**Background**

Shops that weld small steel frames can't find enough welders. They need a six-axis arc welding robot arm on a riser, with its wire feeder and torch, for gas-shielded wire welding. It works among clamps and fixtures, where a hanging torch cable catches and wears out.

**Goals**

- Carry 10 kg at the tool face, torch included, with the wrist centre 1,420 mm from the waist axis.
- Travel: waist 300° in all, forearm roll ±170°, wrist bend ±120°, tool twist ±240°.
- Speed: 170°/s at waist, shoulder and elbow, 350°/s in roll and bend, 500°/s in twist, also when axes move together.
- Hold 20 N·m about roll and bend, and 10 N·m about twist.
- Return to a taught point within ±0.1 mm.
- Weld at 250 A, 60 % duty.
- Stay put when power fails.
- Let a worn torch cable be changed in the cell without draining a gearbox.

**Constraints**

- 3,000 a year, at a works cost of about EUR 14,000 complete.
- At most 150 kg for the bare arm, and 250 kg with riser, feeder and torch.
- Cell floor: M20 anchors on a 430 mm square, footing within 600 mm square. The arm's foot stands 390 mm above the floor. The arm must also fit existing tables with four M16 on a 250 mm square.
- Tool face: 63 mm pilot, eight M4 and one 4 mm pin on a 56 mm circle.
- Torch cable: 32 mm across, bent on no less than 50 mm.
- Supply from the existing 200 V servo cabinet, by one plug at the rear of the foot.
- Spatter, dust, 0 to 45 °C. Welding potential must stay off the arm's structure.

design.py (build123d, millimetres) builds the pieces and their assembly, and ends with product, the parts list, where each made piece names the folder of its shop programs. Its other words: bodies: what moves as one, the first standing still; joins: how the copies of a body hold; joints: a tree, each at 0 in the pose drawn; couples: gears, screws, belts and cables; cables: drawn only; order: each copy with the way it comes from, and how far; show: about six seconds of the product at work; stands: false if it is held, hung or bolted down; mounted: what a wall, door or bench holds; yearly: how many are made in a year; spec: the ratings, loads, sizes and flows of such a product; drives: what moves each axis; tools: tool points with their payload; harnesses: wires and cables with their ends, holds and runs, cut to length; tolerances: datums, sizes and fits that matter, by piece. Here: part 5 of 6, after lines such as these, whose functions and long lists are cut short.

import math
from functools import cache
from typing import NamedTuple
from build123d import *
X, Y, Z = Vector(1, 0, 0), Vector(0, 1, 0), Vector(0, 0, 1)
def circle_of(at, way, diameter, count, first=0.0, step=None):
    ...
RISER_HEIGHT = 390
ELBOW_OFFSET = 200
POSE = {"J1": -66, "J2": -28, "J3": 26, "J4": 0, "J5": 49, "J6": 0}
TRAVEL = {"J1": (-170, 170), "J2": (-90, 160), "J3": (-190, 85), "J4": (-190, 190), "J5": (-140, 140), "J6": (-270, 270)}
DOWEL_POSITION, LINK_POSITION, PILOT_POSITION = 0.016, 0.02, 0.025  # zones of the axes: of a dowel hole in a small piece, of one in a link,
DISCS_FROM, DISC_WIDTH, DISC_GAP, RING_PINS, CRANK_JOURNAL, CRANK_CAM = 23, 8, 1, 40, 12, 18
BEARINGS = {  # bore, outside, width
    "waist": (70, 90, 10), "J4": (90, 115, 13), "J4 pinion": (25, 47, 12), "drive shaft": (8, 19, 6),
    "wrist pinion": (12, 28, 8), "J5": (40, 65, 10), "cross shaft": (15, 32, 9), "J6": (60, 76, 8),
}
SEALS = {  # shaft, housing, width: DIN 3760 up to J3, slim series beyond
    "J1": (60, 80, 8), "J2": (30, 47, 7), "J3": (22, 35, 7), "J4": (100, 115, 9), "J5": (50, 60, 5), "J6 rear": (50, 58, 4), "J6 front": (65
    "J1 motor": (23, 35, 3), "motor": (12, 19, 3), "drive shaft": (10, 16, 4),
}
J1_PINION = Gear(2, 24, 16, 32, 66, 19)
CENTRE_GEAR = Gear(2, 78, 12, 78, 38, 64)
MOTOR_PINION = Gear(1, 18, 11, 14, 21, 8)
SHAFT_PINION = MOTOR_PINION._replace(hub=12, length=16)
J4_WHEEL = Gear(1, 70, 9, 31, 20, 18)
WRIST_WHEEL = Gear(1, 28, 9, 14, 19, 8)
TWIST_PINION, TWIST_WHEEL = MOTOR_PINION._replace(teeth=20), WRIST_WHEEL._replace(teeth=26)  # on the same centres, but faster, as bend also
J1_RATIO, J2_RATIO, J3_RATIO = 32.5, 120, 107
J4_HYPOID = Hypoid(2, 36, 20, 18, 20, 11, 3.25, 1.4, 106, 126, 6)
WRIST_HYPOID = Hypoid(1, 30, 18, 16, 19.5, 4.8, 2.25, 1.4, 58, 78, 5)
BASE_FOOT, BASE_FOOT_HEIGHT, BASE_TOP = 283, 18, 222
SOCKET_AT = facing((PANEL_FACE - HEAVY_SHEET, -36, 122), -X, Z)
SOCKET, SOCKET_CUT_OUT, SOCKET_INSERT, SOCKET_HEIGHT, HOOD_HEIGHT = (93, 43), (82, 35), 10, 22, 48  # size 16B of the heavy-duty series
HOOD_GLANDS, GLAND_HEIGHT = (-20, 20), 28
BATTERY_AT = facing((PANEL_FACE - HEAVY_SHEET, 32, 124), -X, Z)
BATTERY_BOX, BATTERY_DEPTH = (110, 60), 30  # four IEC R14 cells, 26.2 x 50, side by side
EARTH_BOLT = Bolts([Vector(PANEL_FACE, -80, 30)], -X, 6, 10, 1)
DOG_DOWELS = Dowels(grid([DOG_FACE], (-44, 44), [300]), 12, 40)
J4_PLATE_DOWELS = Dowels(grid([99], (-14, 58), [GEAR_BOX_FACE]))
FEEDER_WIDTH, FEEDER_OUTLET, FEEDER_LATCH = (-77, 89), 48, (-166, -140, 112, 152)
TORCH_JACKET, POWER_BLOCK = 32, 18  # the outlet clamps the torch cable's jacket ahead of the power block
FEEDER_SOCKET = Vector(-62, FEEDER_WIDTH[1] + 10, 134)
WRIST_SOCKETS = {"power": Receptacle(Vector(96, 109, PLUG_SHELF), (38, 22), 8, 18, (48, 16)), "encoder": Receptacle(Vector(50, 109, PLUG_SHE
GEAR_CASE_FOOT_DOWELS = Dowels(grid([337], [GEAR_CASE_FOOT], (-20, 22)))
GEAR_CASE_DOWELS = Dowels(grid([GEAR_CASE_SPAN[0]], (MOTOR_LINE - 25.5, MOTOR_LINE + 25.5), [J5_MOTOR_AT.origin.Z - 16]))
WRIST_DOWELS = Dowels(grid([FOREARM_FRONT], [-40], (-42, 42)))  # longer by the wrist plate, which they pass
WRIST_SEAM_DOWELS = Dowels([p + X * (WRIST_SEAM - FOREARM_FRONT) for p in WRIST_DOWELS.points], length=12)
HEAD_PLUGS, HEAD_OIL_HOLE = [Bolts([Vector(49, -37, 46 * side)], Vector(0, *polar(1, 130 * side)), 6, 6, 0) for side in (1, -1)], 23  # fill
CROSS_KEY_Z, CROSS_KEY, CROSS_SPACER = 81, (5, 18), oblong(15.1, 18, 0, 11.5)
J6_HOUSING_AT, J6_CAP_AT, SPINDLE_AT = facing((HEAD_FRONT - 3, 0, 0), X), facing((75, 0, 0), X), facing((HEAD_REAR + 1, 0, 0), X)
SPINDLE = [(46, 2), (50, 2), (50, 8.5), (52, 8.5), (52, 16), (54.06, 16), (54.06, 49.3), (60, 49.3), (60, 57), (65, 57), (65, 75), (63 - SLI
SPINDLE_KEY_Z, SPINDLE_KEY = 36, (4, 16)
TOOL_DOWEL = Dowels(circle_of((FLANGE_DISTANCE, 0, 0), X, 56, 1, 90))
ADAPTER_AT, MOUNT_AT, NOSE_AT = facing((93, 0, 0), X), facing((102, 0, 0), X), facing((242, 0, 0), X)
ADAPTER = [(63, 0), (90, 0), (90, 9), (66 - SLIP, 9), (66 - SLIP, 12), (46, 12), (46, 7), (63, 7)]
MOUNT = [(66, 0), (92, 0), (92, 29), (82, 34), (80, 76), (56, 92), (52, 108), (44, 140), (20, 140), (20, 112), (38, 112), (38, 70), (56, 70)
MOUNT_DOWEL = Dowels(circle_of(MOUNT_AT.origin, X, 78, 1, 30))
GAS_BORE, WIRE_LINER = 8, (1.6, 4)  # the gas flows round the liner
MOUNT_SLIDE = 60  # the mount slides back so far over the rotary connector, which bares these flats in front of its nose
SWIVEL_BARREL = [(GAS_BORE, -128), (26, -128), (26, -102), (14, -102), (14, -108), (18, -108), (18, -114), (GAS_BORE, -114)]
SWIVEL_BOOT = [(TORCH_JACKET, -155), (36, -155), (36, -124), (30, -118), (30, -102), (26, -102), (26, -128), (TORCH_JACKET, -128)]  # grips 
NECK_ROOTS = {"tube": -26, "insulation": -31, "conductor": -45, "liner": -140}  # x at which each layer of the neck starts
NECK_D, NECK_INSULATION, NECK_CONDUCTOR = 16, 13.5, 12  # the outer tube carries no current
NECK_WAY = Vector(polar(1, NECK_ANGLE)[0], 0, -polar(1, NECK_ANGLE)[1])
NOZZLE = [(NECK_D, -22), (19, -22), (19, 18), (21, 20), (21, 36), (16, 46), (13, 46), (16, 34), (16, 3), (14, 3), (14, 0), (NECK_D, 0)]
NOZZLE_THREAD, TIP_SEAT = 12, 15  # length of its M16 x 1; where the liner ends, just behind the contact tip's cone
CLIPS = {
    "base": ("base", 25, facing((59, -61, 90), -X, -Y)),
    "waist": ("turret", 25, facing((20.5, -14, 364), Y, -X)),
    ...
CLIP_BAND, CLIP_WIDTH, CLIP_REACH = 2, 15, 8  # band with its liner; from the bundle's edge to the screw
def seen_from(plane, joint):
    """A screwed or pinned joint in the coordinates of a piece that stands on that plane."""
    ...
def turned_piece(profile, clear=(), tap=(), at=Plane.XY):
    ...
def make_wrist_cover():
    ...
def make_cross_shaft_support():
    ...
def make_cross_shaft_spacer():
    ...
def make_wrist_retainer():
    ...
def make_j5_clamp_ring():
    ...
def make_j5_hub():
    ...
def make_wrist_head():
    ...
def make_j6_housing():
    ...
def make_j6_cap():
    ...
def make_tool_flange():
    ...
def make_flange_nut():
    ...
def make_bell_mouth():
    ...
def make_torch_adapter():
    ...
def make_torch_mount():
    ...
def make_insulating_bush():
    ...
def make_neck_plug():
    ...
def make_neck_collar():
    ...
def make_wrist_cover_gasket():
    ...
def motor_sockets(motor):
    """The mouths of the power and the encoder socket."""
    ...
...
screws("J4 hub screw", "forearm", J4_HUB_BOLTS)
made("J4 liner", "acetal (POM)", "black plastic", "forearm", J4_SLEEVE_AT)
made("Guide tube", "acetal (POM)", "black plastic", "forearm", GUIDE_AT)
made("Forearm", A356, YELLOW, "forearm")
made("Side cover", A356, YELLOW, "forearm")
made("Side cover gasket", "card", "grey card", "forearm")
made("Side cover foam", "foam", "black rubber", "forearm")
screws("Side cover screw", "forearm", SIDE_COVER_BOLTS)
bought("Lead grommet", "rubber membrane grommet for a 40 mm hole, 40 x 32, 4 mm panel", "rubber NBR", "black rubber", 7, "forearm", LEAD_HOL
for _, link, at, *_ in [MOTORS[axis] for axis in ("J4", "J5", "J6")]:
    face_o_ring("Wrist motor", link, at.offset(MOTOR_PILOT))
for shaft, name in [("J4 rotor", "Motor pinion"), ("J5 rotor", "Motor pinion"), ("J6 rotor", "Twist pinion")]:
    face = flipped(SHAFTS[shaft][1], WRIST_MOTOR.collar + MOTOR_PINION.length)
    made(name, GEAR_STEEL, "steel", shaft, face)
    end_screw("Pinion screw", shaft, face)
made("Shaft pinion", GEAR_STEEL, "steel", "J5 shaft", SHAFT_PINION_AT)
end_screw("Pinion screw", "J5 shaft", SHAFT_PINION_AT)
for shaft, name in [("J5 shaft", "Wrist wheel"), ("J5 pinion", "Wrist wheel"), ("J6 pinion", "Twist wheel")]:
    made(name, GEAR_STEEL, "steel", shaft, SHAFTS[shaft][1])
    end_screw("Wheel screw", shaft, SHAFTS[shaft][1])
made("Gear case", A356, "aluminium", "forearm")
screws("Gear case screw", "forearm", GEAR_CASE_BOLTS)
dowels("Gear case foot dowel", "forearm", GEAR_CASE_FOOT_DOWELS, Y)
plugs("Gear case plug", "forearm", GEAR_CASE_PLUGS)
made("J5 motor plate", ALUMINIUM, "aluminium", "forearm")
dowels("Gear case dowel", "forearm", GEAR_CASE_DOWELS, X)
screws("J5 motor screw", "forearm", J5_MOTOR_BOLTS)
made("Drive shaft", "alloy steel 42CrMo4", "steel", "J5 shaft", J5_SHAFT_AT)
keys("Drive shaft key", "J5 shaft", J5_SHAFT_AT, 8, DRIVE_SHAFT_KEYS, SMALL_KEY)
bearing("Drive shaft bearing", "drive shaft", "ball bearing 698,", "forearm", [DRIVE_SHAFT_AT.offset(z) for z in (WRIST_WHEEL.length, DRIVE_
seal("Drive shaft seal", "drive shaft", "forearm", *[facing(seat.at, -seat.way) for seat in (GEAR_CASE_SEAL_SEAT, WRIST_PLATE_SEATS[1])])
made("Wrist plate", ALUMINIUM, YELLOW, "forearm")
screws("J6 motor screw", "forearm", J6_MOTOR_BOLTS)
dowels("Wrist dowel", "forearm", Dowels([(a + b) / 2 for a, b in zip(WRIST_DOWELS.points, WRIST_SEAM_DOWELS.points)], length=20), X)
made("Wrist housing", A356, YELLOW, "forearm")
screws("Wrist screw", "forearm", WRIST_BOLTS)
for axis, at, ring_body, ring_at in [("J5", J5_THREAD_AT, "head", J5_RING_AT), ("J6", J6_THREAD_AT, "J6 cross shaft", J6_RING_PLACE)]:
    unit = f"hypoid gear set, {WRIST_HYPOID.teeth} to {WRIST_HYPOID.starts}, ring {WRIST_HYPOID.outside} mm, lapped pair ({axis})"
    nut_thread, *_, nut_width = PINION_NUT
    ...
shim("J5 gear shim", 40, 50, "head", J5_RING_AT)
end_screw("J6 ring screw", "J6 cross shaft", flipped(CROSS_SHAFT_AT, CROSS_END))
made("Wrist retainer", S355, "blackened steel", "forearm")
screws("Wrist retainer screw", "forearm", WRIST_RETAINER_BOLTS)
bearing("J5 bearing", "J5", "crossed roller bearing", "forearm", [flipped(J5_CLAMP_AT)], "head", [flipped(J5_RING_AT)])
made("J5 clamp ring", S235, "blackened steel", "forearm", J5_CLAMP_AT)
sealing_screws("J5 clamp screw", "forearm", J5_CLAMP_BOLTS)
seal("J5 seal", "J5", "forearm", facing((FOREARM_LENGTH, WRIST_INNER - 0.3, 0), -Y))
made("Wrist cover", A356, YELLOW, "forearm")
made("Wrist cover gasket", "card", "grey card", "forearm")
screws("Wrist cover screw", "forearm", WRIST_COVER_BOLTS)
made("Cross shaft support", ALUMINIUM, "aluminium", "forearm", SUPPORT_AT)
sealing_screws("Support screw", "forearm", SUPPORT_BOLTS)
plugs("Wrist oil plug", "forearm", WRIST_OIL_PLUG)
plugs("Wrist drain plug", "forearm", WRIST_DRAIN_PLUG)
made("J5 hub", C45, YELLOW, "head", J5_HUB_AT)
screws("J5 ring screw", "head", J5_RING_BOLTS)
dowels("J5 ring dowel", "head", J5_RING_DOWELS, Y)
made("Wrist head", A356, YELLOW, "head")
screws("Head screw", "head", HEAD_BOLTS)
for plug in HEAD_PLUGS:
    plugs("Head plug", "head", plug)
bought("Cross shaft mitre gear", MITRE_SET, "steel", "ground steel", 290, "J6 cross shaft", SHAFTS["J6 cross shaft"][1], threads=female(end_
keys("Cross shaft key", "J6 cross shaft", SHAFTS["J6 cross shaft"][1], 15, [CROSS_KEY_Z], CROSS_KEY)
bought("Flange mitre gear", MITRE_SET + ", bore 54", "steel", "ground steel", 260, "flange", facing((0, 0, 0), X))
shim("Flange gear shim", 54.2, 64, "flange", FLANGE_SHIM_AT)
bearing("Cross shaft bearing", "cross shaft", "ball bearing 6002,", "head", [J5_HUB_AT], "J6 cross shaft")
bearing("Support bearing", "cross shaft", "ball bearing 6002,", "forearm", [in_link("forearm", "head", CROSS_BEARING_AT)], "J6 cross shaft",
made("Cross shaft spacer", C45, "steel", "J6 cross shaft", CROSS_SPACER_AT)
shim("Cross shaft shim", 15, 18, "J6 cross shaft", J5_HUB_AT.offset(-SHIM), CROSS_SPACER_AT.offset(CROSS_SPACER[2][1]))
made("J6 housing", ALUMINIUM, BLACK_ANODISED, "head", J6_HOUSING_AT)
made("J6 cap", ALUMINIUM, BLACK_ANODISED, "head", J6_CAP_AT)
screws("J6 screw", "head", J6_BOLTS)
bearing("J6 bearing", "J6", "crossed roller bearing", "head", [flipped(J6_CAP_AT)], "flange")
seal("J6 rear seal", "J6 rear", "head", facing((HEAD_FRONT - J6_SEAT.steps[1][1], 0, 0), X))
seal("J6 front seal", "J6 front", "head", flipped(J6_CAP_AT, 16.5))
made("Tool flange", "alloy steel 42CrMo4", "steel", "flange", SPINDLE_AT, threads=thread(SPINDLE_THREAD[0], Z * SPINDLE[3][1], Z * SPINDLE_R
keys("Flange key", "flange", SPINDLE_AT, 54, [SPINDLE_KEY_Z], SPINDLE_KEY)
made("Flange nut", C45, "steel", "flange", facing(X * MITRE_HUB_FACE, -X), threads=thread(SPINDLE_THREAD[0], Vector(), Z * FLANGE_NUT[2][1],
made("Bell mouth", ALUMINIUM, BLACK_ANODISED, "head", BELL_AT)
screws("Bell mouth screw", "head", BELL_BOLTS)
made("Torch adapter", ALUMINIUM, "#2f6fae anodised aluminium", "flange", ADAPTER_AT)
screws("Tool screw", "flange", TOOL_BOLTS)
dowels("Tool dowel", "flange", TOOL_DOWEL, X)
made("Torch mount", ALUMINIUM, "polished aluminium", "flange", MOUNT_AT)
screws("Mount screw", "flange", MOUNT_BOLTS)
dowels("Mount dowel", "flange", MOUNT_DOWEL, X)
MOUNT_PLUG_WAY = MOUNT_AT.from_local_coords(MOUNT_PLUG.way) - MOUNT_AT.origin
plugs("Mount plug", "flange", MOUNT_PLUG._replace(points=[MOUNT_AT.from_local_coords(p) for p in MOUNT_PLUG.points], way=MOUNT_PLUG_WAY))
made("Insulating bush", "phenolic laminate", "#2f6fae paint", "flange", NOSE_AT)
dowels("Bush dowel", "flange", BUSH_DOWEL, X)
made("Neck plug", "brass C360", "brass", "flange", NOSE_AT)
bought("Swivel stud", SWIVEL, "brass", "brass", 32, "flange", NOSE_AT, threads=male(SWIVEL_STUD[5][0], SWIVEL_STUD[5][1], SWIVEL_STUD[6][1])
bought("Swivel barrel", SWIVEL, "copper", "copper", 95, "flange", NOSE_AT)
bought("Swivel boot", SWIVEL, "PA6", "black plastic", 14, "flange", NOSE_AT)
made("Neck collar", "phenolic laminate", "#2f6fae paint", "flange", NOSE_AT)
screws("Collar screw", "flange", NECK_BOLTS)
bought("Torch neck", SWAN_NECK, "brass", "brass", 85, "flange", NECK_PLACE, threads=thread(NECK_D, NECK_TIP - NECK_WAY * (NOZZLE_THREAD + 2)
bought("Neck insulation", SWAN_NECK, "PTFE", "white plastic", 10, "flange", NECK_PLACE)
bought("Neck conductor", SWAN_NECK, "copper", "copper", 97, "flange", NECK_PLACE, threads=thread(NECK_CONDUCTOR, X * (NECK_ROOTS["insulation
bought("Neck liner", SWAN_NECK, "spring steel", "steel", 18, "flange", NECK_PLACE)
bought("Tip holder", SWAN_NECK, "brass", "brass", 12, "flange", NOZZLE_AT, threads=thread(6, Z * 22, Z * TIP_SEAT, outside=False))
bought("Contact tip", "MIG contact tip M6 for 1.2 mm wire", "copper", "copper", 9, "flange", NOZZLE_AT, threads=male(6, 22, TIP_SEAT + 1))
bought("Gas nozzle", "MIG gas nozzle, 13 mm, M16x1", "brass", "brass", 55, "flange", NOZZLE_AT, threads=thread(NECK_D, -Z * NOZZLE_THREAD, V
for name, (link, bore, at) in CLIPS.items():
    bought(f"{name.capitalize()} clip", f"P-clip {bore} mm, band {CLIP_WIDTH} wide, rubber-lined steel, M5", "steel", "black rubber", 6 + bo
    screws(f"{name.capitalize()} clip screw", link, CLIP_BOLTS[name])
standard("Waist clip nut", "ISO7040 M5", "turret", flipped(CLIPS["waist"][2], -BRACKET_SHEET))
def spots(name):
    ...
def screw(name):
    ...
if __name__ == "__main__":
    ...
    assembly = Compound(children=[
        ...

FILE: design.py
        spots("Wrist retainer")[0] * make_wrist_retainer(),  # Wrist retainer-1
        *[spot * screw("Wrist retainer screw") for spot in spots("Wrist retainer screw")],  # Wrist retainer screw
        spots("J5 bearing outer ring")[0] * make_bearing_ring(BEARINGS["J5"], outer=True, rollers=True),  # J5 bearing outer ring-1
        spots("J5 bearing inner ring")[0] * make_bearing_ring(BEARINGS["J5"], outer=False, rollers=True),  # J5 bearing inner ring-1
        spots("J5 clamp ring")[0] * make_j5_clamp_ring(),  # J5 clamp ring-1
        *[spot * screw("J5 clamp screw") for spot in spots("J5 clamp screw")],  # J5 clamp screw
        spots("J5 seal")[0] * make_shaft_seal(*SEALS["J5"]),  # J5 seal-1
        spots("Wrist cover")[0] * make_wrist_cover(),  # Wrist cover-1
        spots("Wrist cover gasket")[0] * make_wrist_cover_gasket(),  # Wrist cover gasket-1
        *[spot * screw("Wrist cover screw") for spot in spots("Wrist cover screw")],  # Wrist cover screw
        spots("Cross shaft support")[0] * make_cross_shaft_support(),  # Cross shaft support-1
        *[spot * screw("Support screw") for spot in spots("Support screw")],  # Support screw
        spots("Wrist oil plug")[0] * make_screw("plug", *PLUGS["Wrist oil plug"]),  # Wrist oil plug-1
        spots("Wrist drain plug")[0] * make_screw("plug", *PLUGS["Wrist drain plug"]),  # Wrist drain plug-1
        spots("J5 hub")[0] * make_j5_hub(),  # J5 hub-1
        *[spot * screw("J5 ring screw") for spot in spots("J5 ring screw")],  # J5 ring screw
        *[spot * make_dowel(*DOWELS["J5 ring dowel"]) for spot in spots("J5 ring dowel")],  # J5 ring dowel
        spots("Wrist head")[0] * make_wrist_head(),  # Wrist head-1
        *[spot * screw("Head screw") for spot in spots("Head screw")],  # Head screw
        *[spot * make_screw("plug", *PLUGS["Head plug"]) for spot in spots("Head plug")],  # Head plug
        spots("Cross shaft mitre gear")[0] * make_cross_shaft(),  # Cross shaft mitre gear-1
        spots("Cross shaft key")[0] * make_key(*CROSS_KEY),  # Cross shaft key-1
        spots("Flange mitre gear")[0] * make_flange_mitre_gear(),  # Flange mitre gear-1
        spots("Flange gear shim")[0] * make_plain_ring(*RINGS["Flange gear shim"]),  # Flange gear shim-1
        spots("Cross shaft bearing outer ring")[0] * make_bearing_ring(BEARINGS["cross shaft"], outer=True),  # Cross shaft bearing outer ring-1
        spots("Cross shaft bearing inner ring")[0] * make_bearing_ring(BEARINGS["cross shaft"], outer=False),  # Cross shaft bearing inner ring-1
        spots("Support bearing outer ring")[0] * make_bearing_ring(BEARINGS["cross shaft"], outer=True),  # Support bearing outer ring-1
        spots("Support bearing inner ring")[0] * make_bearing_ring(BEARINGS["cross shaft"], outer=False),  # Support bearing inner ring-1
        spots("Cross shaft spacer")[0] * make_cross_shaft_spacer(),  # Cross shaft spacer-1
        *[spot * make_plain_ring(*RINGS["Cross shaft shim"]) for spot in spots("Cross shaft shim")],  # Cross shaft shim
        spots("J6 housing")[0] * make_j6_housing(),  # J6 housing-1
        spots("J6 cap")[0] * make_j6_cap(),  # J6 cap-1
        *[spot * screw("J6 screw") for spot in spots("J6 screw")],  # J6 screw
        spots("J6 bearing outer ring")[0] * make_bearing_ring(BEARINGS["J6"], outer=True, rollers=True),  # J6 bearing outer ring-1
        spots("J6 bearing inner ring")[0] * make_bearing_ring(BEARINGS["J6"], outer=False, rollers=True),  # J6 bearing inner ring-1
        spots("J6 rear seal")[0] * make_shaft_seal(*SEALS["J6 rear"]),  # J6 rear seal-1
        spots("J6 front seal")[0] * make_shaft_seal(*SEALS["J6 front"]),  # J6 front seal-1
        spots("Tool flange")[0] * make_tool_flange(),  # Tool flange-1
        spots("Flange key")[0] * make_key(*SPINDLE_KEY),  # Flange key-1
        spots("Flange nut")[0] * make_flange_nut(),  # Flange nut-1
        spots("Bell mouth")[0] * make_bell_mouth(),  # Bell mouth-1
        *[spot * screw("Bell mouth screw") for spot in spots("Bell mouth screw")],  # Bell mouth screw
        spots("Torch adapter")[0] * make_torch_adapter(),  # Torch adapter-1
        *[spot * screw("Tool screw") for spot in spots("Tool screw")],  # Tool screw
        spots("Tool dowel")[0] * make_dowel(*DOWELS["Tool dowel"]),  # Tool dowel-1
        spots("Torch mount")[0] * make_torch_mount(),  # Torch mount-1
        *[spot * screw("Mount screw") for spot in spots("Mount screw")],  # Mount screw
        spots("Mount dowel")[0] * make_dowel(*DOWELS["Mount dowel"]),  # Mount dowel-1
        spots("Mount plug")[0] * make_screw("plug", *PLUGS["Mount plug"]),  # Mount plug-1
        spots("Insulating bush")[0] * make_insulating_bush(),  # Insulating bush-1
        spots("Bush dowel")[0] * make_dowel(*DOWELS["Bush dowel"]),  # Bush dowel-1
        spots("Neck plug")[0] * make_neck_plug(),  # Neck plug-1
        spots("Swivel stud")[0] * make_swivel_stud(),  # Swivel stud-1
        spots("Swivel barrel")[0] * turned_piece(SWIVEL_BARREL),  # Swivel barrel-1
        spots("Swivel boot")[0] * turned_piece(SWIVEL_BOOT),  # Swivel boot-1
        spots("Neck collar")[0] * make_neck_collar(),  # Neck collar-1
        *[spot * screw("Collar screw") for spot in spots("Collar screw")],  # Collar screw
        spots("Torch neck")[0] * make_torch_neck(),  # Torch neck-1
        spots("Neck insulation")[0] * neck_layer(NECK_CONDUCTOR, NECK_INSULATION, NECK_ROOTS["insulation"], 6),  # Neck insulation-1
        spots("Neck conductor")[0] * make_neck_conductor(),  # Neck conductor-1
        spots("Neck liner")[0] * neck_layer(*WIRE_LINER, NECK_ROOTS["liner"], TIP_SEAT),  # Neck liner-1
        spots("Tip holder")[0] * make_tip_holder(),  # Tip holder-1
        spots("Contact tip")[0] * make_contact_tip(),  # Contact tip-1
        spots("Gas nozzle")[0] * turned_piece(NOZZLE),  # Gas nozzle-1
        spots("Base clip")[0] * make_clip(CLIPS["base"][1]),  # Base clip-1
        spots("Base clip screw")[0] * screw("Base clip screw"),  # Base clip screw-1
        spots("Waist clip")[0] * make_clip(CLIPS["waist"][1]),  # Waist clip-1
        spots("Waist clip screw")[0] * screw("Waist clip screw"),  # Waist clip screw-1
        spots("Waist clip nut")[0] * make_lock_nut(),  # Waist clip nut-1
        spots("Turret clip")[0] * make_clip(CLIPS["turret"][1]),  # Turret clip-1
        spots("Turret clip screw")[0] * screw("Turret clip screw"),  # Turret clip screw-1
        spots("Arm foot clip")[0] * make_clip(CLIPS["arm foot"][1]),  # Arm foot clip-1
        spots("Arm foot clip screw")[0] * screw("Arm foot clip screw"),  # Arm foot clip screw-1
        spots("Arm head clip")[0] * make_clip(CLIPS["arm head"][1]),  # Arm head clip-1
        spots("Arm head clip screw")[0] * screw("Arm head clip screw"),  # Arm head clip screw-1
        spots("Elbow clip")[0] * make_clip(CLIPS["elbow"][1]),  # Elbow clip-1
        spots("Elbow clip screw")[0] * screw("Elbow clip screw"),  # Elbow clip screw-1
        spots("Gear box clip")[0] * make_clip(CLIPS["gear box"][1]),  # Gear box clip-1
        spots("Gear box clip screw")[0] * screw("Gear box clip screw"),  # Gear box clip screw-1
        spots("Roll clip")[0] * make_clip(CLIPS["roll"][1]),  # Roll clip-1
        spots("Roll clip screw")[0] * screw("Roll clip screw"),  # Roll clip screw-1
        spots("Forearm clip")[0] * make_clip(CLIPS["forearm"][1]),  # Forearm clip-1
        spots("Forearm clip screw")[0] * screw("Forearm clip screw"),  # Forearm clip screw-1
    ])


# ================================================================ Product
def copies(*names):
    return [f"{name}-{k + 1}" for name in names for k in range(len(PLACES[name]))]


def point(body, *p):
    return [round(c, 3) for c in (FRAMES[body] * Pos(Vector(*p))).position]


def way(body, *direction):
    return [round(c, 6) for c in (FRAMES[body] * Pos(Vector(*direction).normalized())).position - FRAMES[body].position]


AXES = {"J1": ("base", "turret", Z), "J2": ("turret", "lower arm", Y), "J3": ("lower arm", "elbow", Y), "J4": ("elbow", "forearm", X), "J5": ("forearm", "head", Y), "J6": ("head", "flange", X)}
JOINTS = [{"name": name, "type": "hinge", "on": on, "moves": moves, "at": point(moves, 0, 0, 0), "axis": way(moves, axis), "range": [end - POSE[name] for end in TRAVEL[name]]} for name, (on, moves, axis) in AXES.items()]
JOINTS += [{"name": shaft, "type": "hinge", "on": link, "moves": shaft, "at": point(link, plane.origin), "axis": way(link, plane.z_dir)} for shaft, (link, plane) in SHAFTS.items()]


def mesh(follows, drive, wheel, pinion, wheel_copy, pinion_copy):
    """A spur pair: the pinion's shaft follows the wheel's."""
    sense = round(SHAFTS[follows][1].z_dir.dot(SHAFTS[drive][1].z_dir))
    return {"follows": follows, "drive": drive, "ratio": -sense * wheel.teeth / pinion.teeth, "between": [pinion_copy, wheel_copy]}


def hypoid_pair(axis, drive, hypoid):
    return {"follows": f"{axis} pinion", "drive": drive, "ratio": hypoid.teeth / hypoid.starts, "between": [f"{axis} hypoid pinion-1", f"{axis} hypoid ring-1"]}


def unit(follows, drive, ratio, *between):
    return {"follows": follows, "drive": drive, "ratio": ratio, "between": list(between), "unit": True}


COUPLES = [
    *[unit(f"{axis} crank {k}", axis, sense * RING_PINS, f"{axis} crankshaft-{k}", f"{axis} reducer case-1") for axis, sense in [("J1", 1), ("J2", -1), ("J3", 1)] for k in (1, 2, 3)],
    unit("J1 centre gear", "J1", -J1_RATIO, "J1 centre gear-1", "J1 crankshaft-1"),
    mesh("J1 rotor", "J1 centre gear", CENTRE_GEAR, J1_PINION, "J1 centre gear-1", "J1 pinion-1"),
    unit("J2 rotor", "J2 crank 1", -J2_RATIO / RING_PINS, "J2 input gear-1", "J2 crankshaft-1"),
    unit("J3 rotor", "J3 crank 1", -J3_RATIO / RING_PINS, "J3 input gear-1", "J3 crankshaft-1"),
    hypoid_pair("J4", "J4", J4_HYPOID),  # each hypoid set is cut and lapped to drawing by a gear maker
    mesh("J4 rotor", "J4 pinion", J4_WHEEL, MOTOR_PINION, "J4 wheel-1", "Motor pinion-1"),
    hypoid_pair("J5", "J5", WRIST_HYPOID),
    mesh("J5 shaft", "J5 pinion", WRIST_WHEEL, SHAFT_PINION, "Wrist wheel-2", "Shaft pinion-1"),
    mesh("J5 rotor", "J5 shaft", WRIST_WHEEL, MOTOR_PINION, "Wrist wheel-1", "Motor pinion-2"),
    {"follows": "J6 cross shaft", "drive": "J6", "ratio": -1, "between": ["Cross shaft mitre gear-1", "Flange mitre gear-1"]},
    hypoid_pair("J6", "J6 cross shaft", WRIST_HYPOID),  # this pinion also turns with J5, which the controller cancels
    mesh("J6 rotor", "J6 pinion", TWIST_WHEEL, TWIST_PINION, "Twist wheel-1", "Twist pinion-1"),
]
# J1 to J3 are rated by their reducers; J4 to J6 by 0.65 N m (1.9 at the peak) through 70, 72.6 and 39 to 1, less the hypoid sets' losses.
RATINGS = {"J1": (490, 1225, 210), "J2": (500, 1250, 190), "J3": (245, 612, 210), "J4": (32, 90, 400), "J5": (30, 85, 400), "J6": (15.9, 46, 600)}
DRIVES = [{"joint": axis, "by": [f"{axis} motor stator-1", f"{axis} motor rotor-1"], "rated": rated, "peak": peak, "speed": speed, "brake": True} | ({"with": "J5"} if axis == "J6" else {})
          for axis, (rated, peak, speed) in RATINGS.items()]

PRESSED = {  # seals, dowels and bearings have their nominal sizes, and the interference lies in their tolerances
    "Riser top": ["Base dowel"],
    "Turret": ["Waist bearing outer ring", "J1 seal", "J2 seal", "Dog dowel"],
    "J1 centre gear": ["Waist bearing inner ring"],
    "Elbow housing": ["J3 seal", "J4 seal-1", "J4 plate dowel"],
    "J4 rear cover": ["J4 seal-2"],
    "J4 sleeve": ["J4 liner"],
    "Forearm": ["Guide tube", "Wrist dowel", "Gear case foot dowel"],
    "Gear case": ["Gear case dowel", "Drive shaft seal-1"],
    "Wrist plate": ["Drive shaft bearing outer ring-2", "Drive shaft seal-2"],
    "Drive shaft": ["Drive shaft bearing inner ring-1"],
    "Wrist housing": ["J5 seal"],
    "J5 hub": ["Cross shaft bearing outer ring", "J5 ring dowel"],
    "Wrist head": ["J6 rear seal"],
    "J6 cap": ["J6 front seal"],
    "Tool flange": ["Flange mitre gear"],
    "Torch adapter": ["Tool dowel", "Mount dowel"],
    "Torch mount": ["Bush dowel"],
}


def named(*names):
    """Copies: all of a piece, or one by its number, or a group."""
    return [copy for name in names for copy in (copies(name) if name in PLACES else [name])]


JOINS = [[copy, f"{seat}-1", "press"] for seat, names in PRESSED.items() for copy in named(*names)]
JOINS += [["Riser column-1", "Riser foot-1", "weld"], ["Riser top-1", "Riser column-1", "weld"]]  # MAG fillets
# Screws and dowels go in with a locking and sealing compound, and the gear rooms' faces that have no gasket with flange sealant; neither is listed as a join
JOINS += [["J4 liner-1", "J4 hub-1", "snap"]]
JOINS += [["Side cover foam-1", "Wrist plate-1", "glue"]]  # self-adhesive


def pin_holes(pins, way, zone=DOWEL_POSITION):
    """The callouts of dowel holes in a face that looks along way."""
    return [{"at": [round(c, 2) for c in p - way * pins.size / 2], "size": "H7", "position": zone, "ra": 0.8} for p in pins.points]


def pilot_callout(low, high):
    """The callout of a pilot, between two corners of a turned profile, that shares its face with a dowel."""
    return [{"at": [low[0] / 2, 0, (low[1] + high[1]) / 2], "position": PILOT_POSITION}]

TOLERANCES = {  # pinned pieces are spare parts, and fit without reaming: their dowel holes are made in the set-up that cuts their face
    "Turret": {"features": pin_holes(DOG_DOWELS, -X, LINK_POSITION)},
    "Stop dog": {"features": pin_holes(DOG_DOWELS, X)},
    "Elbow housing": {"features": pin_holes(J4_PLATE_DOWELS, -Z, LINK_POSITION)},
    "J4 motor plate": {"features": pin_holes(J4_PLATE_DOWELS, Z)},
    "Forearm": {"features": pin_holes(WRIST_DOWELS, X, LINK_POSITION) + pin_holes(GEAR_CASE_FOOT_DOWELS, -Y, LINK_POSITION)},
    "Gear case": {"features": pin_holes(GEAR_CASE_DOWELS, -X) + pin_holes(GEAR_CASE_FOOT_DOWELS, Y)},
    "J5 motor plate": {"features": pin_holes(GEAR_CASE_DOWELS, X)},
    "Wrist plate": {"features": pin_holes(WRIST_DOWELS, -X)},
    "Wrist housing": {"features": pin_holes(WRIST_SEAM_DOWELS, -X, LINK_POSITION)},
    "Tool flange": {"features": pin_holes(seen_from(SPINDLE_AT, TOOL_DOWEL), Z) + pilot_callout(*SPINDLE[11:13])},
    "Torch adapter": {"features": pin_holes(seen_from(ADAPTER_AT, TOOL_DOWEL), -Z) + pilot_callout(ADAPTER[-1], ADAPTER[0])
                      + pin_holes(seen_from(ADAPTER_AT, MOUNT_DOWEL), Z) + pilot_callout(*ADAPTER[3:5])},
    "Torch mount": {"features": pin_holes(seen_from(MOUNT_AT, MOUNT_DOWEL), -Z) + pilot_callout(MOUNT[-1], MOUNT[0])},
}


def start(*names):
    return {"put": named(*names)}


def put(body, direction, travel, *names):
    return {"put": named(*names), "from": way(body, direction), "travel": travel}


def fed(body, moves, *names):
    return {"put": named(*names), "path": [[move.length * c for c in way(body, move)] for move in moves]}


def drive_in(*names):
    return [put(PLACES[name][0][0], SCREWS[name].way, SCREWS[name].length + SCREWS[name].sink + 3, name) for name in names]


def drive_in_aside(name, side):
    """Screws under an overhang: those of each side are brought over their holes from that side."""
    body, bolts = PLACES[name][0][0], SCREWS[name]
    return [fed(body, [bolts.way * (bolts.length + bolts.sink + 2), side * (60 * sign)], *[copy for copy, p in zip(copies(name), bolts.points) if sign * p.dot(side) > 0]) for sign in (1, -1)]


def group(name, *steps):
    return {"group": name, "steps": list(steps)}


def motor_parts(axis):
    return [name for part in ("stator", "brake", "encoder", "rotor", "seal") if (name := f"{axis} motor {part}") in PIECES]


def wound_in(axis, travel, hypoid):
    """A hypoid pinion is screwed into the teeth of its ring."""
    link, plane = SHAFTS[f"{axis} pinion"]
    return put(link, -plane.z_dir, travel, f"@{axis} pinion") | {"lead": -hypoid.lead, "at": point(link, plane.origin)}


def stop_in(axis, body, direction):
    return put(body, direction, 80, f"{axis} buffer pin", f"{axis} buffer"), *drive_in(f"{axis} buffer screw")


def reducer_group(axis, body, direction, *more):
    parts = [f"{axis} {part}" for part in ("reducer case", "reducer carrier", "cycloid disc", "crankshaft")]
    return group(f"{axis} reducer", start(*parts, *more), put(body, direction, 60, f"{axis} reducer O-ring"))


def rings(name, k=1):
    return f"{name} outer ring-{k}", f"{name} inner ring-{k}"


def wrist_motor_group(axis, body, direction, k, pinion=""):
    return group(f"{axis} motor", start(*motor_parts(axis)), put(body, direction, 30, pinion or f"Motor pinion-{k}"), put(body, direction, 15, f"Pinion screw-{k}"))


def wrist_pinion_group(axis, k):
    return group(f"{axis} pinion", start(f"{axis} hypoid pinion"), put("forearm", -X, 140, f"Wrist pinion shim-{k}"), put("forearm", -X, 140, *rings(f"{axis} pinion bearing", 2)),
                 put("forearm", -X, 135, f"Wrist inner spacer-{k}"), put("forearm", -X, 135, f"Wrist spacer-{k}"), put("forearm", -X, 35, *rings(f"{axis} pinion bearing")),
                 put("forearm", -X, 30, f"Pinion nut-{k}"))


def clip_on(*names):
    return [step for name in names for step in (put(CLIPS[name][0], CLIPS[name][2].z_dir, 25, f"{name.capitalize()} clip"), *drive_in(f"{name.capitalize()} clip screw"))]


ORDER = [  # the gear rooms are filled through their plugs at the end, and the cable hood is plugged on at the site
    start("Riser foot"), put("base", Z, 30, "Riser column"), put("base", Z, 30, "Riser top"), put("base", Z, 20, "Base dowel"),
    reducer_group("J1", "base", Z, "J1 centre gear", "Centre gear bearing"),
    group("waist", start("Base"), put("base", Z, 30, "Waist tube"), *drive_in("Waist tube screw"), put("base", Z, 125, "Waist tube O-ring"), put("base", Z, 130, "@J1 reducer"),
          *drive_in("J1 carrier screw"), *stop_in("J1", "base", Z), put("base", Y, 15, "J1 outlet plug"), put("base", -Z, 200, "Base bracket"), *drive_in("Base bracket screw")),
    put("base", Z, 40, "@waist"), put("base", Z, 30, "Base washer"), *drive_in("Base screw"),
    group("panel", start("Connector panel"), put("base", -X, 20, "Base socket", "Cable hood"), *drive_in("Socket screw"), put("base", -X, 45, "Battery box"), *drive_in("Battery box screw"),
          put("base", X, 20, "Battery board"), *drive_in("Board screw")),
    group("turret", start("Turret"), put("turret", -Z, 60, *rings("Waist bearing")), put("turret", Z, 20, "J1 seal"), put("turret", Y, 40, "J2 seal"), put("turret", Z, 15, "J1 grease plug"),
          put("turret", -X, 15, "J2 outlet plug"), put("turret", -X, 30, "Dog dowel")),
    put("turret", Z, 70, "@turret"), put("turret", Z, 290, "J1 case sealing washer"), put("turret", Z, 290, "J1 case screw"),
    put("turret", -X, 30, "Stop dog"), *drive_in("Dog screw"), *stop_in("J2", "turret", -Y), put("turret", Z, 25, "Eye bolt"),
    group("J1 motor", start(*motor_parts("J1")), put("turret", -Z, 60, "J1 pinion"), put("turret", -Z, 40, "J1 pinion screw")),
    put("turret", Z, 10, "J1 motor O-ring"), put("turret", Z, 95, "@J1 motor"), *drive_in("J1 motor screw"),
    reducer_group("J2", "lower arm", -Y), reducer_group("J3", "lower arm", -Y),
    group("lower arm", start("Lower arm"), put("lower arm", Y, 50, "@J2 reducer"), *drive_in("J2 case screw"), put("lower arm", Y, 30, "@J3 reducer"), *drive_in("J3 case screw"),
          *stop_in("J3", "lower arm", Y), put("lower arm", -Y, 15, "J2 grease plug"), put("lower arm", -X, 15, "J3 grease plug")),
    put("turret", -Y, 45, "J2 carrier O-ring"), put("turret", -Y, 100, "@lower arm"), *drive_in("J2 carrier screw"),
    group("J2 motor", start(*motor_parts("J2")), put("turret", -Y, 60, "J2 input gear"), put("turret", -Y, 10, "J2 input gear sealing washer"), *drive_in("J2 input gear screw")),
    put("turret", Y, 150, "@J2 motor"), *drive_in("J2 motor screw"),
    group("J4 pinion", start("J4 hypoid pinion"), put("elbow", -Z, 60, "J4 pinion shim"), put("elbow", -Z, 60, *rings("J4 pinion bearing", 2)),
          put("elbow", -Z, 45, "J4 inner spacer"), put("elbow", -Z, 45, "J4 spacer"), put("elbow", -Z, 40, *rings("J4 pinion bearing"))),
    wrist_motor_group("J4", "elbow", Z, 1),
    group("elbow", start("Elbow housing"), put("elbow", Y, 30, "J3 seal"), put("elbow", -X, 95, *rings("J4 bearing")), put("elbow", -X, 80, "J4 clamp ring"), *drive_in("J4 clamp screw"),
          put("elbow", X, 20, "J4 seal-1"), put("elbow", X, 40, "J4 hub"), put("elbow", -X, 80, "J4 gear shim"), put("elbow", -X, 80, "J4 hypoid ring"), *drive_in("J4 ring screw"), wound_in("J4", 105, J4_HYPOID),
          put("elbow", -Z, 40, "J4 retainer"), *drive_in("J4 retainer screw"), put("elbow", -Z, 40, "J4 wheel"), put("elbow", -Z, 25, "J4 wheel screw"), put("elbow", -Z, 15, "J4 plate dowel"),
          put("elbow", -Z, 14, "J4 plate gasket"), put("elbow", -Z, 14, "J4 motor plate"), *drive_in("J4 plate screw"), put("elbow", -Z, 10, "J4 drain plug"), put("elbow", -Z, 10, "Wrist motor O-ring-1"),
          put("elbow", -Z, 40, "@J4 motor"), *drive_in("J4 motor screw"), put("elbow", Z, 15, "Elbow oil plug"), put("elbow", -X, 15, "J3 outlet plug"),
          put("elbow", Z, 30, "Feeder bracket"), *drive_in("Feeder bracket screw"), put("elbow", -Y, 45, "J3 carrier O-ring")),
    put("elbow", Y, 60, "@elbow"), *drive_in("J3 carrier screw"),
    group("J3 motor", start(*motor_parts("J3")), put("elbow", -Y, 40, "J3 input gear"), put("elbow", -Y, 10, "J3 input gear sealing washer"), *drive_in("J3 input gear screw")),
    put("elbow", Y, 110, "@J3 motor"), *drive_in("J3 motor screw"),
    wrist_motor_group("J5", "forearm", X, 2), wrist_motor_group("J6", "forearm", X, 3, "Twist pinion"),
    group("J5 drive", start("Gear case"), put("forearm", -X, 40, *rings("Drive shaft bearing")), put("forearm", X, 10, "Drive shaft seal-1"), put("forearm", X, 35, "Drive shaft"),
          fed("forearm", [J5_SHAFT_AT.x_dir * 2, -X * 30], "Drive shaft key-1"), put("forearm", -X, 35, "Wrist wheel-1"), put("forearm", -X, 20, "Wheel screw-1"), put("forearm", -X, 15, "Gear case dowel"),
          put("forearm", -X, 15, "J5 motor plate"), put("forearm", -X, 10, "Wrist motor O-ring-2"), put("forearm", -X, 35, "@J5 motor"), *drive_in("J5 motor screw"), put("forearm", -Y, 10, "Gear case plug")),
    group("J6 drive", start("Wrist plate"), put("forearm", X, 15, *rings("Drive shaft bearing", 2)), put("forearm", -X, 10, "Drive shaft seal-2"), put("forearm", -X, 10, "Wrist motor O-ring-3"),
          put("forearm", -X, 35, "@J6 motor"), *drive_in("J6 motor screw")),
    group("spindle", start("Tool flange"), put("head", -X, 65, *rings("J6 bearing")), put("head", -X, 65, "J6 housing"), put("head", -X, 55, "Flange gear shim"), put("flange", Y, 6, "Flange key"),
          put("head", -X, 55, "Flange mitre gear"), put("head", -X, 20, "Flange nut")),
    group("J6 cap", start("J6 cap"), put("head", X, 15, "J6 front seal")),
    group("cross shaft", start("Cross shaft mitre gear"), put("head", -Y, 60, "Cross shaft shim-1")),
    group("J5 hub", start("J5 hub"), put("head", Y, 15, *rings("Cross shaft bearing")), put("head", -Y, 10, "J5 ring dowel"), put("head", Y, 65, "@cross shaft"),
          put("head", -Y, 55, "Cross shaft spacer"), put("head", -Y, 45, "Cross shaft shim-2"), put("head", CROSS_SHAFT_AT.x_dir, 4, "Cross shaft key")),
    group("head", start("Wrist head"), put("head", X, 45, "J6 rear seal"), put("head", -Y, 20, "@J5 hub"), *drive_in("Head screw"), put("head", X, 45, "@spindle"), put("head", X, 30, "@J6 cap"), *drive_in("J6 screw"),
          put("head", -X, 135, "Bell mouth"), *drive_in("Bell mouth screw"), *[put("head", plug.way, 10, f"Head plug-{k}") for k, plug in enumerate(HEAD_PLUGS, 1)]),
    wrist_pinion_group("J5", 1), wrist_pinion_group("J6", 2),
    group("wrist cover", start("Wrist cover"), put("forearm", Y, 10, "Cross shaft support"), *drive_in("Support screw")),
    group("wrist", start("Wrist housing"), put("forearm", Y, 15, "J5 seal"), put("forearm", -Y, 50, *rings("J5 bearing")), put("forearm", -Y, 40, "J5 clamp ring"), *drive_in("J5 clamp screw"),
          put("forearm", Y, 60, "@head"), put("forearm", -Y, 45, "J5 gear shim"), put("forearm", -Y, 45, "J5 hypoid ring"), *drive_in("J5 ring screw"), wound_in("J5", 165, WRIST_HYPOID), put("forearm", -X, 165, "@J6 pinion"),
          put("forearm", -Y, 45, "J6 hypoid ring"), put("forearm", -Y, 20, *rings("Support bearing")), put("forearm", -Y, 25, "J6 ring screw"), put("forearm", -X, 30, "Wrist retainer"), *drive_in("Wrist retainer screw"),
          put("forearm", -X, 30, "Wrist wheel-2", "Twist wheel"), put("forearm", -X, 15, "Wheel screw-2", "Wheel screw-3"),
          put("forearm", -Y, 15, "Wrist cover gasket"), put("forearm", -Y, 20, "@wrist cover"), *drive_in("Wrist cover screw"), put("forearm", -Y, 15, "Wrist oil plug"), put("forearm", -Z, 15, "Wrist drain plug")),
    group("forearm", start("Forearm"), put("forearm", -X, 25, "Guide tube"), put("forearm", -Y, 55, "Lead grommet"), *clip_on("forearm"), put("forearm", -Y, 50, "Gear case foot dowel"), put("forearm", -Y, 50, "@J5 drive"),
          *drive_in("Gear case screw"), put("forearm", X, 15, "Wrist dowel"), put("forearm", X, 130, "@J6 drive"),
          fed("forearm", [J5_SHAFT_AT.x_dir * 2, X * 25], "Drive shaft key-2"), put("forearm", X, 30, "Shaft pinion"), put("forearm", X, 15, "Pinion screw-4"), put("forearm", X, 30, "@wrist"), *drive_in_aside("Wrist screw", Z)),
    put("forearm", X, 150, "@forearm"), put("forearm", -X, 100, "J4 sleeve"), *drive_in("J4 hub screw"),
    group("rear cover", start("J4 rear cover"), put("elbow", X, 20, "J4 seal-2"), put("elbow", X, 20, "J4 cover gasket")),
    put("elbow", -X, 50, "@rear cover"), *drive_in("J4 rear cover screw"), put("forearm", -X, 150, "J4 liner"),
    put("elbow", Y, 20, "Plug bracket"), *drive_in("Plug bracket screw"), put("elbow", Z, 20, "Wrist power socket", "Wrist encoder socket"), *drive_in("Wrist socket screw"),
    put("elbow", Z, 10, "Feeder insulator"), put("elbow", Z, 60, "Feeder drive", "Feeder case"), put("elbow", -Z, 15, "Feeder bush"), put("elbow", -Z, 10, "Feeder washer"), put("elbow", -Z, 35, "Feeder screw"),
    # The main and the wrist harness are laid here, and the clips closed round them; the panel is wired in front of its window and goes on last.
    put("turret", Z, 10, "Waist bracket"), *drive_in("Waist bracket screw"), fed("turret", [Y * 10, Z * 60], "Waist clip"), *drive_in("Waist clip screw"), put("turret", -Y, 12, "Waist clip nut"),
    *clip_on("turret", "arm foot", "arm head", "elbow", "gear box", "roll"), *[fed("base", [-X * 15, Y * 60, -X * 200], name) for name in ("Base clip", "Base clip screw")],
    put("base", -X, 50, "@panel"), put("base", -X, 10, "Panel washer", "Earth washer"), *drive_in("Panel screw", "Earth screw"),
    put("turret", -Y, 10, "Connector guard"), put("turret", -Y, 10, "Guard washer"), *drive_in("Guard screw"), put("lower arm", -Y, 20, "Harness cover"), *drive_in("Harness cover screw"),
    put("elbow", X, 130, "J4 motor cover"), *drive_in("J4 motor cover screw"), fed("elbow", [-Y * 4, Vector(1, 0, -22), Vector(40, 0, -50)], "Cable cover"), *drive_in("Cable cover screw"),
    put("forearm", -Y, 35, "Side cover foam"), put("forearm", -Y, 30, "Side cover gasket"), put("forearm", -Y, 30, "Side cover"), *drive_in("Side cover screw"),
    group("mount", start("Torch mount"), put("flange", MOUNT_PLUG_WAY, 10, "Mount plug"), put("flange", X, 10, "Bush dowel"), put("flange", X, 45, "Insulating bush")),
    group("torch", start("Swivel stud", "Swivel barrel", "Swivel boot"), put("flange", X, 15, "Neck plug"), put("flange", X, 125, "@mount"),  # both joints of the plug are tightened in the open, to 15 N m
          put("flange", X, 140, "Torch neck", "Neck insulation", "Neck conductor", "Neck liner", "Tip holder")
          | {"aside": {copy: [MOUNT_SLIDE * c for c in way("flange", -X)] for copy in named("Torch mount", "Mount plug", "Bush dowel", "Insulating bush")}},
          fed("flange", [X * 8, -Y * 40], "Neck collar"), *drive_in_aside("Collar screw", Y), put("flange", NECK_WAY, 15, "Contact tip"), put("flange", NECK_WAY, 75, "Gas nozzle")),
    group("adapter", start("Torch adapter"), put("flange", -X, 15, "Tool dowel"), put("flange", X, 10, "Mount dowel")),
    put("flange", X, 15, "@adapter"), *drive_in("Tool screw"), put("flange", X, 30, "@torch"), *drive_in("Mount screw"),
]


def move(seconds, **angles):
    return {"move": {axis: angle - POSE[axis] for axis, angle in angles.items()}, "seconds": seconds}


SHOW = [
    move(1.4, J1=-25, J2=18, J3=-2, J4=-40, J5=62, J6=50),
    move(0.6, J1=-25, J2=28, J3=2, J4=-45, J5=55, J6=55),
    move(1.1, J1=0, J2=20, J3=14, J4=0, J5=40, J6=0) | {"steady": True},
    move(1.1, J1=25, J2=28, J3=2, J4=45, J5=55, J6=-55) | {"steady": True},
    move(1.2, J1=40, J2=-5, J3=-15, J4=100, J5=-30, J6=-220),
    move(1.6, **POSE),
]


# ---------------------------------------------------------------- Wiring
# Everything comes from the controller's cabinet through the base socket; its stop circuit opens the amplifier's contactor and drops the brakes.
#   U, V, W, PE   six-axis amplifier, 200 V: 8 A to J1 and J2, 4 A to J3, 2 A to J4, J5 and J6, in the main and the wrist harness
#   brakes        amplifier's brake outputs, 24 V: 0.9 A to J1 and J2, 0.5 A to J3, 0.3 A to the others, on the motor's power plug
#   encoders      servo card, 5 V 0.2 A and a serial pair in one screened cable each, on the motor's encoder plug; the screens go on to the cabinet
#   back-up       four C cells in the base, 6 V, through the battery board (100 mA fuse) to each encoder plug
#   feeder        welding source: 40 V 4 A to its motor, 24 V 0.3 A to its gas valve, and its tachometer pair
#   arc           welding source, 250 A at 60 % duty, by the hanging weld lead to the feeder and by the torch cable to the neck; feeder and neck are insulated from the arm
FEEDS = {  # phase wire and amps, brake amps, power and encoder plug
    "J1": ("AWG14", 8, 0.9, "M23 6", "M12 8"), "J2": ("AWG14", 8, 0.9, "M23 6", "M12 8"), "J3": ("AWG18", 4, 0.5, "M23 6", "M12 8"), "J4": ("AWG20", 2, 0.3, "M12 power 6", "M12 8"),
} | {axis: ("AWG20", 2, 0.3, "Micro-Fit 2x3", "Micro-Fit 2x4") for axis in ("J5", "J6")}
ENCODER_CABLE = {"kind": "4x0.14 screened robot cable", "d": 4.4}
FEEDER_CORES = [("feed+", "AWG18 flex red", 4), ("feed-", "AWG18 flex black", 4), ("gas+", "AWG22 flex orange", 0.3), ("gas-", "AWG22 flex grey", 0.3),
                ("tacho+", "AWG24 twisted pair flex white", 0.02), ("tacho-", "AWG24 twisted pair flex brown", 0.02)]
ANGLED_PLUGS = {"J1 power": -Z, "J1 encoder": Y, "J2 power": -X, "J2 encoder": -X, "J3 power": X, "J3 encoder": X, "J4 power": X, "J4 encoder": Z}


def power_wires(*axes):
    """Net, plug and pin, wire and amps of the motors' phases and brakes."""
    wires = []
    for axis in axes:
        size, amps, brake = FEEDS[axis][:3]
        cores = [(f"{axis} {phase}", f"{size} flex 600 V {colour}", amps) for phase, colour in zip("UVW", ("red", "white", "black"))]
        cores += [("PE", f"{size} flex 600 V green-yellow", 0), (f"{axis} brake+", "AWG22 flex yellow", brake), (f"{axis} brake-", "AWG22 flex blue", brake)]
        wires += [(net, f"{axis} power.{pin}", wire, load) for pin, (net, wire, load) in enumerate(cores, 1)]
    return wires


def back_up_wires(*axes):
    return [(net, f"{axis} encoder.{pin}", f"AWG26 twisted pair flex {colour}", 0.001) for axis in axes for net, pin, colour in [("+6V", 6, "orange"), ("0VB", 7, "grey")]]


def on_plug(plug, wires, first=1):
    """The same wires, as far as a plug on their way."""
    return [(net, f"{plug}.{pin}", wire, amps) for pin, (net, *_, wire, amps) in enumerate(wires, first)]


def from_plug(plug, wires, first=1):
    return [[net, f"{plug}.{pin}", to, wire, amps] for pin, (net, to, wire, amps) in enumerate(wires, first)]


def encoder_cable(axis, start, first, finish=None, last=1):
    """Its cores and its screen take five contacts in a row, from first at one end and from last at the other."""
    cores = [("+5V", "red", 0.2), ("0V", "black", 0.2), (f"{axis} data+", "white", 0.02), (f"{axis} data-", "brown", 0.02), ("screen", "screen", 0)]
    return ENCODER_CABLE | {"from": start, "to": finish or f"{axis} encoder", "cores": [[net, str(first + k), str(last + k), colour, amps] for k, (net, colour, amps) in enumerate(cores)]}


def end(link, at, out, by, **more):
    return {"by": by, "at": point(link, at), "out": way(link, out)} | more


def motor_ends(*axes):
    ends = {}
    for axis in axes:
        motor, link, at = MOTORS[axis][:3]
        parts = ("stator", "encoder") if motor.sealed_plugs else ("brake", "brake")
        for name, part, socket, plug in zip((f"{axis} power", f"{axis} encoder"), parts, motor_sockets(motor), FEEDS[axis][3:]):
            mouth = Plane(at.location * socket.location)
            ends[name] = end(link, mouth.origin, mouth.z_dir, plug, on=f"{axis} motor {part}-1", row=way(link, mouth.x_dir), keyed="by the length of its branch and an axis label")
            if name in ANGLED_PLUGS:
                ends[name] |= {"exit": way(link, ANGLED_PLUGS[name]), "row": way(link, mouth.z_dir.cross(ANGLED_PLUGS[name]))}
    return ends


def wrist_plug(name, out, by, mates):
    socket = WRIST_SOCKETS[name]
    return end("elbow", socket.at - Z * socket.mouth, out, by, on=f"Wrist {name} socket-1", mates=mates, row=way("elbow", X))


def clipped(*names):
    return {name: {"by": f"{name.capitalize()} clip-1", "at": point(body, at.from_local_coords((bore / 2 + CLIP_REACH, 0, bore / 2 + CLIP_BAND + 0.2))), "along": way(body, at.y_dir)}
            | ({} if name == "forearm" else {"after": f"{name.capitalize()} clip screw-1"}) for name, (body, bore, at) in CLIPS.items() if name in names}


def fork(body, at, along):
    return {"at": point(body, at), "along": way(body, along)}


def ropes(link, x, z):
    return {str(k + 1): point(link, p) for k, p in enumerate(circle_of((x, 0, z), X, 14.2, 6))}


def run(start, length, finish, body="base", *points, cover=None):
    return {"via": [start, length, *[point(body, p) for p in points], finish]} | ({"cover": cover} if cover else {})


ARM_AXES, WRIST_AXES = ("J1", "J2", "J3", "J4"), ("J5", "J6")
MAIN_WIRES = power_wires(*ARM_AXES) + on_plug("wrist power", power_wires(*WRIST_AXES)) + on_plug("feeder", FEEDER_CORES)
ENCODER_PINS = {axis: len(MAIN_WIRES) + 1 + 5 * k for k, axis in enumerate(AXES)}
SOCKET_BACK = SOCKET_AT.offset(-SOCKET_INSERT)

SOCKET_PINS = {str(k + 1): point("base", SOCKET_BACK.from_local_coords(((k // 6 - 5.5) * 6, (k % 6 - 2.5) * 5))) for k in range(72)}
JACKET, CRIMP = "grey sleeve 30", NOSE_AT.origin.X + SWIVEL_BARREL[0][1]
SHEATH = "sleeve"  # closed silicone-coated glass, proof against spatter; at each plug it ends in a glue-lined shrink boot, round and tight, which the gland grips and seals
HARNESSES = [
    {
        "name": "Main", "after": "Feeder screw-1",  # it is laid into the arm from the side; its bare base end is fed down the waist tube and out of the open window, and latched into the insert there
        "ends": motor_ends(*ARM_AXES) | {
            "socket": end("base", SOCKET_BACK.origin, X, "spring", on="Base socket-1", pins=SOCKET_PINS, amps=10, fitted_in_place=True, after="@panel"),  # crimp contacts that latch in the insert
            "board": {"board": "Battery board-1", "ref": "J2", "after": "@panel"},
            "wrist power": wrist_plug("power", -Z, "Deutsch 12", "Wrist.power"),
            "wrist encoders": wrist_plug("encoder", -Z, "M12 17", "Wrist.encoders"),
            "feeder": end("elbow", FEEDER_SOCKET, Y, "M17 6", on="Feeder drive-1", exit=way("elbow", X), row=way("elbow", Z)),
        },
        "holds": clipped("base", "waist", "turret", "arm foot", "arm head", "elbow", "gear box") | {
            "J1 fork": fork("turret", (-98, 52, 390), (-1, 2, -0.3)), "J2 fork": fork("turret", (88, 36, 340), (1, 2, 0)),
            "elbow fork": fork("elbow", (128, 62, 36), (-1, 1, 0)),
        },
        "runs": [
            run("socket", 330, "base", "base", (-70, -30, 122), (-35, 15, 135), (5, 10, 160), (12, -45, 166), (36, -78, 140), cover="ties"),  # the slack lets the panel stand 120 mm off
            run("board", 350, "base", "base", (-50, 35, 118), (-25, 65, 130), (15, 50, 155), (22, -5, 166), (22, -50, 166), (40, -80, 138), cover="braid"),
            run("base", 425, "waist", "base", (41, -75, 54), (22, -40, 35), (4, -7, 58), (0, 0, 150), (0, 0, 300), cover="grey sleeve"),
            run("waist", 145, "J1 fork", "turret", (-14, 10, 400), (-55, 22, 402), cover=SHEATH),
            run("J1 fork", 95, "J1 power", cover=SHEATH),
            run("J1 fork", 265, "J1 encoder", "turret", (-112, 110, 382), (-100, 150, 430), (-90, 152, 515), cover=SHEATH),
            run("waist", 165, "J2 fork", "turret", (12, 10, 402), (40, 20, 398), (58, 23, 356), cover=SHEATH),
            run("J2 fork", 100, "J2 power", cover=SHEATH),
            run("J2 fork", 180, "J2 encoder", "turret", (92, 110, 345), (96, 160, 358), cover=SHEATH),
            run("waist", 250, "turret", "turret", (-14, -8, 414), (-56, -18, 426), (-92, -36, 394), (-90, -62, 356), cover="grey sleeve 22"),
            run("turret", 570, "arm foot", "turret", (-55, -160, 330), (10, -205, 305), (100, -215, 325), (135, -205, 430), (100, -180, 520), cover=JACKET),
            run("arm foot", 328, "arm head", cover=JACKET),
            run("arm head", 495, "elbow", "elbow", (-14, -178, 0), (-44, -212, 0), (-38, -258, -22), (8, -258, -26), (42, -208, 6), (72, -155, 50), cover=JACKET),
            run("elbow", 225, "elbow fork", "elbow", (130, -64, 115), (137, -46, 113), (139, -33, 96), (139, -32, 58), (139, -10, 38), (138, 35, 37), cover="grey sleeve"),
            run("elbow fork", 95, "gear box", "elbow", (92, 80, 40), cover="grey sleeve"),
            run("gear box", 105, "wrist power", cover=SHEATH),
            run("gear box", 85, "wrist encoders", cover=SHEATH),
            run("gear box", 175, "feeder", "elbow", (56, 112, 112), (10, 138, 130), cover=SHEATH),
            run("gear box", 66, "J3 power", cover=SHEATH),
            run("elbow fork", 230, "J3 encoder", "elbow", (98, 82, 16), (70, 84, -26), (52, 100, -52), (42, 140, -64), cover=SHEATH),
            run("elbow fork", 47, "J4 power", cover=SHEATH),
            run("elbow fork", 75, "J4 encoder", cover=SHEATH),
        ],
        "wires": from_plug("socket", MAIN_WIRES) + from_plug("board", back_up_wires(*ARM_AXES) + on_plug("wrist encoders", back_up_wires(*WRIST_AXES), 11)),
        "cables": [encoder_cable(axis, "socket", ENCODER_PINS[axis]) for axis in ARM_AXES]
        + [encoder_cable(axis, "socket", ENCODER_PINS[axis], "wrist encoders", 1 + 5 * k) for k, axis in enumerate(WRIST_AXES)],
    },
    {
        "name": "Wrist", "after": "Feeder screw-1",  # its small motor plugs are fed through the ring gap and the grommet
        "ends": motor_ends(*WRIST_AXES) | {
            "power": wrist_plug("power", Z, "Deutsch 12", "Main.wrist power"),
            "encoders": wrist_plug("encoder", Z, "M12 17", "Main.wrist encoders"),
        },
        "holds": clipped("roll", "forearm") | {"J6 fork": fork("forearm", (325, -58, -35), X)},
        "runs": [
            run("power", 95, "roll", cover=SHEATH),
            run("encoders", 100, "roll", cover=SHEATH),
            run("roll", 440, "forearm", "forearm", (66, -30, 52), (60, -58, 0), (62, -30, -48), (72, 16, -38), (100, 26, -16), (150, 10, -24), (200, -9, -25), (220, -14, -22), (236, -30, -18), cover=SHEATH),
            run("forearm", 80, "J5 power", "forearm", (286, -41, -30), (293, -54, -31), (283, -68, -30)),
            run("forearm", 92, "J5 encoder", "forearm", (287, -42, -30), (294, -61, -31), (283, -81, -30)),
            run("forearm", 62, "J6 fork"),
            run("J6 fork", 44, "J6 power"),
            run("J6 fork", 41, "J6 encoder"),
        ],
        "wires": from_plug("power", power_wires(*WRIST_AXES)) + from_plug("encoders", back_up_wires(*WRIST_AXES), 11),
        "cables": [encoder_cable(axis, "encoders", 1 + 5 * k) for k, axis in enumerate(WRIST_AXES)],
    },
    {
        "name": "Battery", "after": "Board screw-1",
        "ends": {"cells": end("base", BATTERY_AT.from_local_coords((-44, 0, -BATTERY_DEPTH)), X, "lead", on="Battery box-1", row=way("base", Y), pitch=4), "board": {"board": "Battery board-1", "ref": "J1"}},
        "runs": [run("cells", 45, "board", cover="twisted")],
        "wires": [["BAT", "cells.1", "board.1", "AWG24 red", 0.01], ["0VB", "cells.2", "board.2", "AWG24 black", 0.01]],
    },
    {  # six copper ropes round the hose that carries the gas and the wire's liner; the jacket is gripped at both ends
        "name": "Torch", "after": "Swivel boot-1",
        "ends": {"feeder": end("elbow", (POWER_BLOCK, 0, ELBOW_OFFSET), X, "screw", on="Feeder drive-1", after="Mount screw-1", pins=ropes("elbow", POWER_BLOCK, ELBOW_OFFSET)),
                 "neck": end("flange", (CRIMP, 0, 0), -X, "lead", on="Swivel barrel-1", pins=ropes("flange", CRIMP, 0))},
        "holds": {"outlet": fork("elbow", (FEEDER_OUTLET - 5, 0, ELBOW_OFFSET), X) | {"by": "Feeder drive-1", "after": "Mount screw-1"},
                  "boot": fork("flange", NOSE_AT.offset(SWIVEL_BOOT[0][1] + 5).origin, X) | {"by": "Swivel boot-1"}},
        "runs": [run("feeder", 23, "outlet"), run("boot", 21, "neck"),
                 run("outlet", 755, "boot", "forearm", (210, 0, 0), (330, 0, 20), (405, -2, -20), (455, -8, -72), (510, -16, -90), (560, -16, -56), (600, -6, -10), (635, 0, -4), (660, 0, -24), cover=f"sleeve {TORCH_JACKET}")],
        "wires": [["weld+", f"feeder.{k}", f"neck.{k}", "10 mm2 flex black", 32] for k in range(1, 7)],
        "cables": [{"kind": "PU hose with a coiled steel wire liner", "d": GAS_BORE, "from": "feeder", "to": "neck"}],
    },
    *[{
        "name": name,
        "ends": {"hood": end("base", SOCKET_AT.from_local_coords((x, 0, SOCKET_HEIGHT + HOOD_HEIGHT + GLAND_HEIGHT)), -X, "lead", on="Cable hood-1"),
                 "cabinet": end("base", (-560, y, d / 2 - RISER_HEIGHT + 1), X, "open")},
        "runs": [run("hood", length, "cabinet", "base", (-300 - x, -36, 95 + x), (-385 - x, -36, -55), (-430 - x, y, -310))],
        "cables": [{"kind": kind, "d": d, "from": "cabinet", "to": "hood", "amps": amps}],
    } for name, kind, d, amps, x, y, length in [("Motor cable", "black 40x1.5 robot cable", 22, 8, HOOD_GLANDS[1], -20, 720), ("Encoder cable", "black 26x0.34 screened robot cable", 15, 0.2, HOOD_GLANDS[0], -55, 680)]],
    {
        "name": "Earth",
        "ends": {"base": end("base", EARTH_BOLT.points[0], -Y, "ring M6", on="Earth screw-1", row=way("base", -X)), "cabinet": end("base", (-420, -130, 4 - RISER_HEIGHT), X, "open")},
        "runs": [run("base", 650, "cabinet", "base", (-150, -112, 50), (-235, -112, 20), (-262, -115, -110), (-290, -122, -300))],
        "wires": [["PE", "cabinet.1", "base.1", "6 mm2 flex green-yellow", 0]],
    },
]


def hanging(d, finish, *stations):
    """A line of the cell through points, each in the frame of its body; what hangs above the waist swings round with the turret."""
    points = [Vector(point(body, p)) for body, p in stations]
    ways = [(after - before).normalized() for before, after in zip(points[:1] + points, points[1:] + points[-1:])]
    return {"d": d, "finish": finish, "through": [[body if body != "base" or p.Z < RISER_HEIGHT + BASE_TOP else "turret", list(p), list(along)] for (body, _), p, along in zip(stations, points, ways)]}


def on_base(*points):
    return [("base", p) for p in points]


COUPLER, COUPLER_RIBS = (Vector(-179, 154, 730), Vector(-190, 120, 600)), (6, 22, 38, 54)
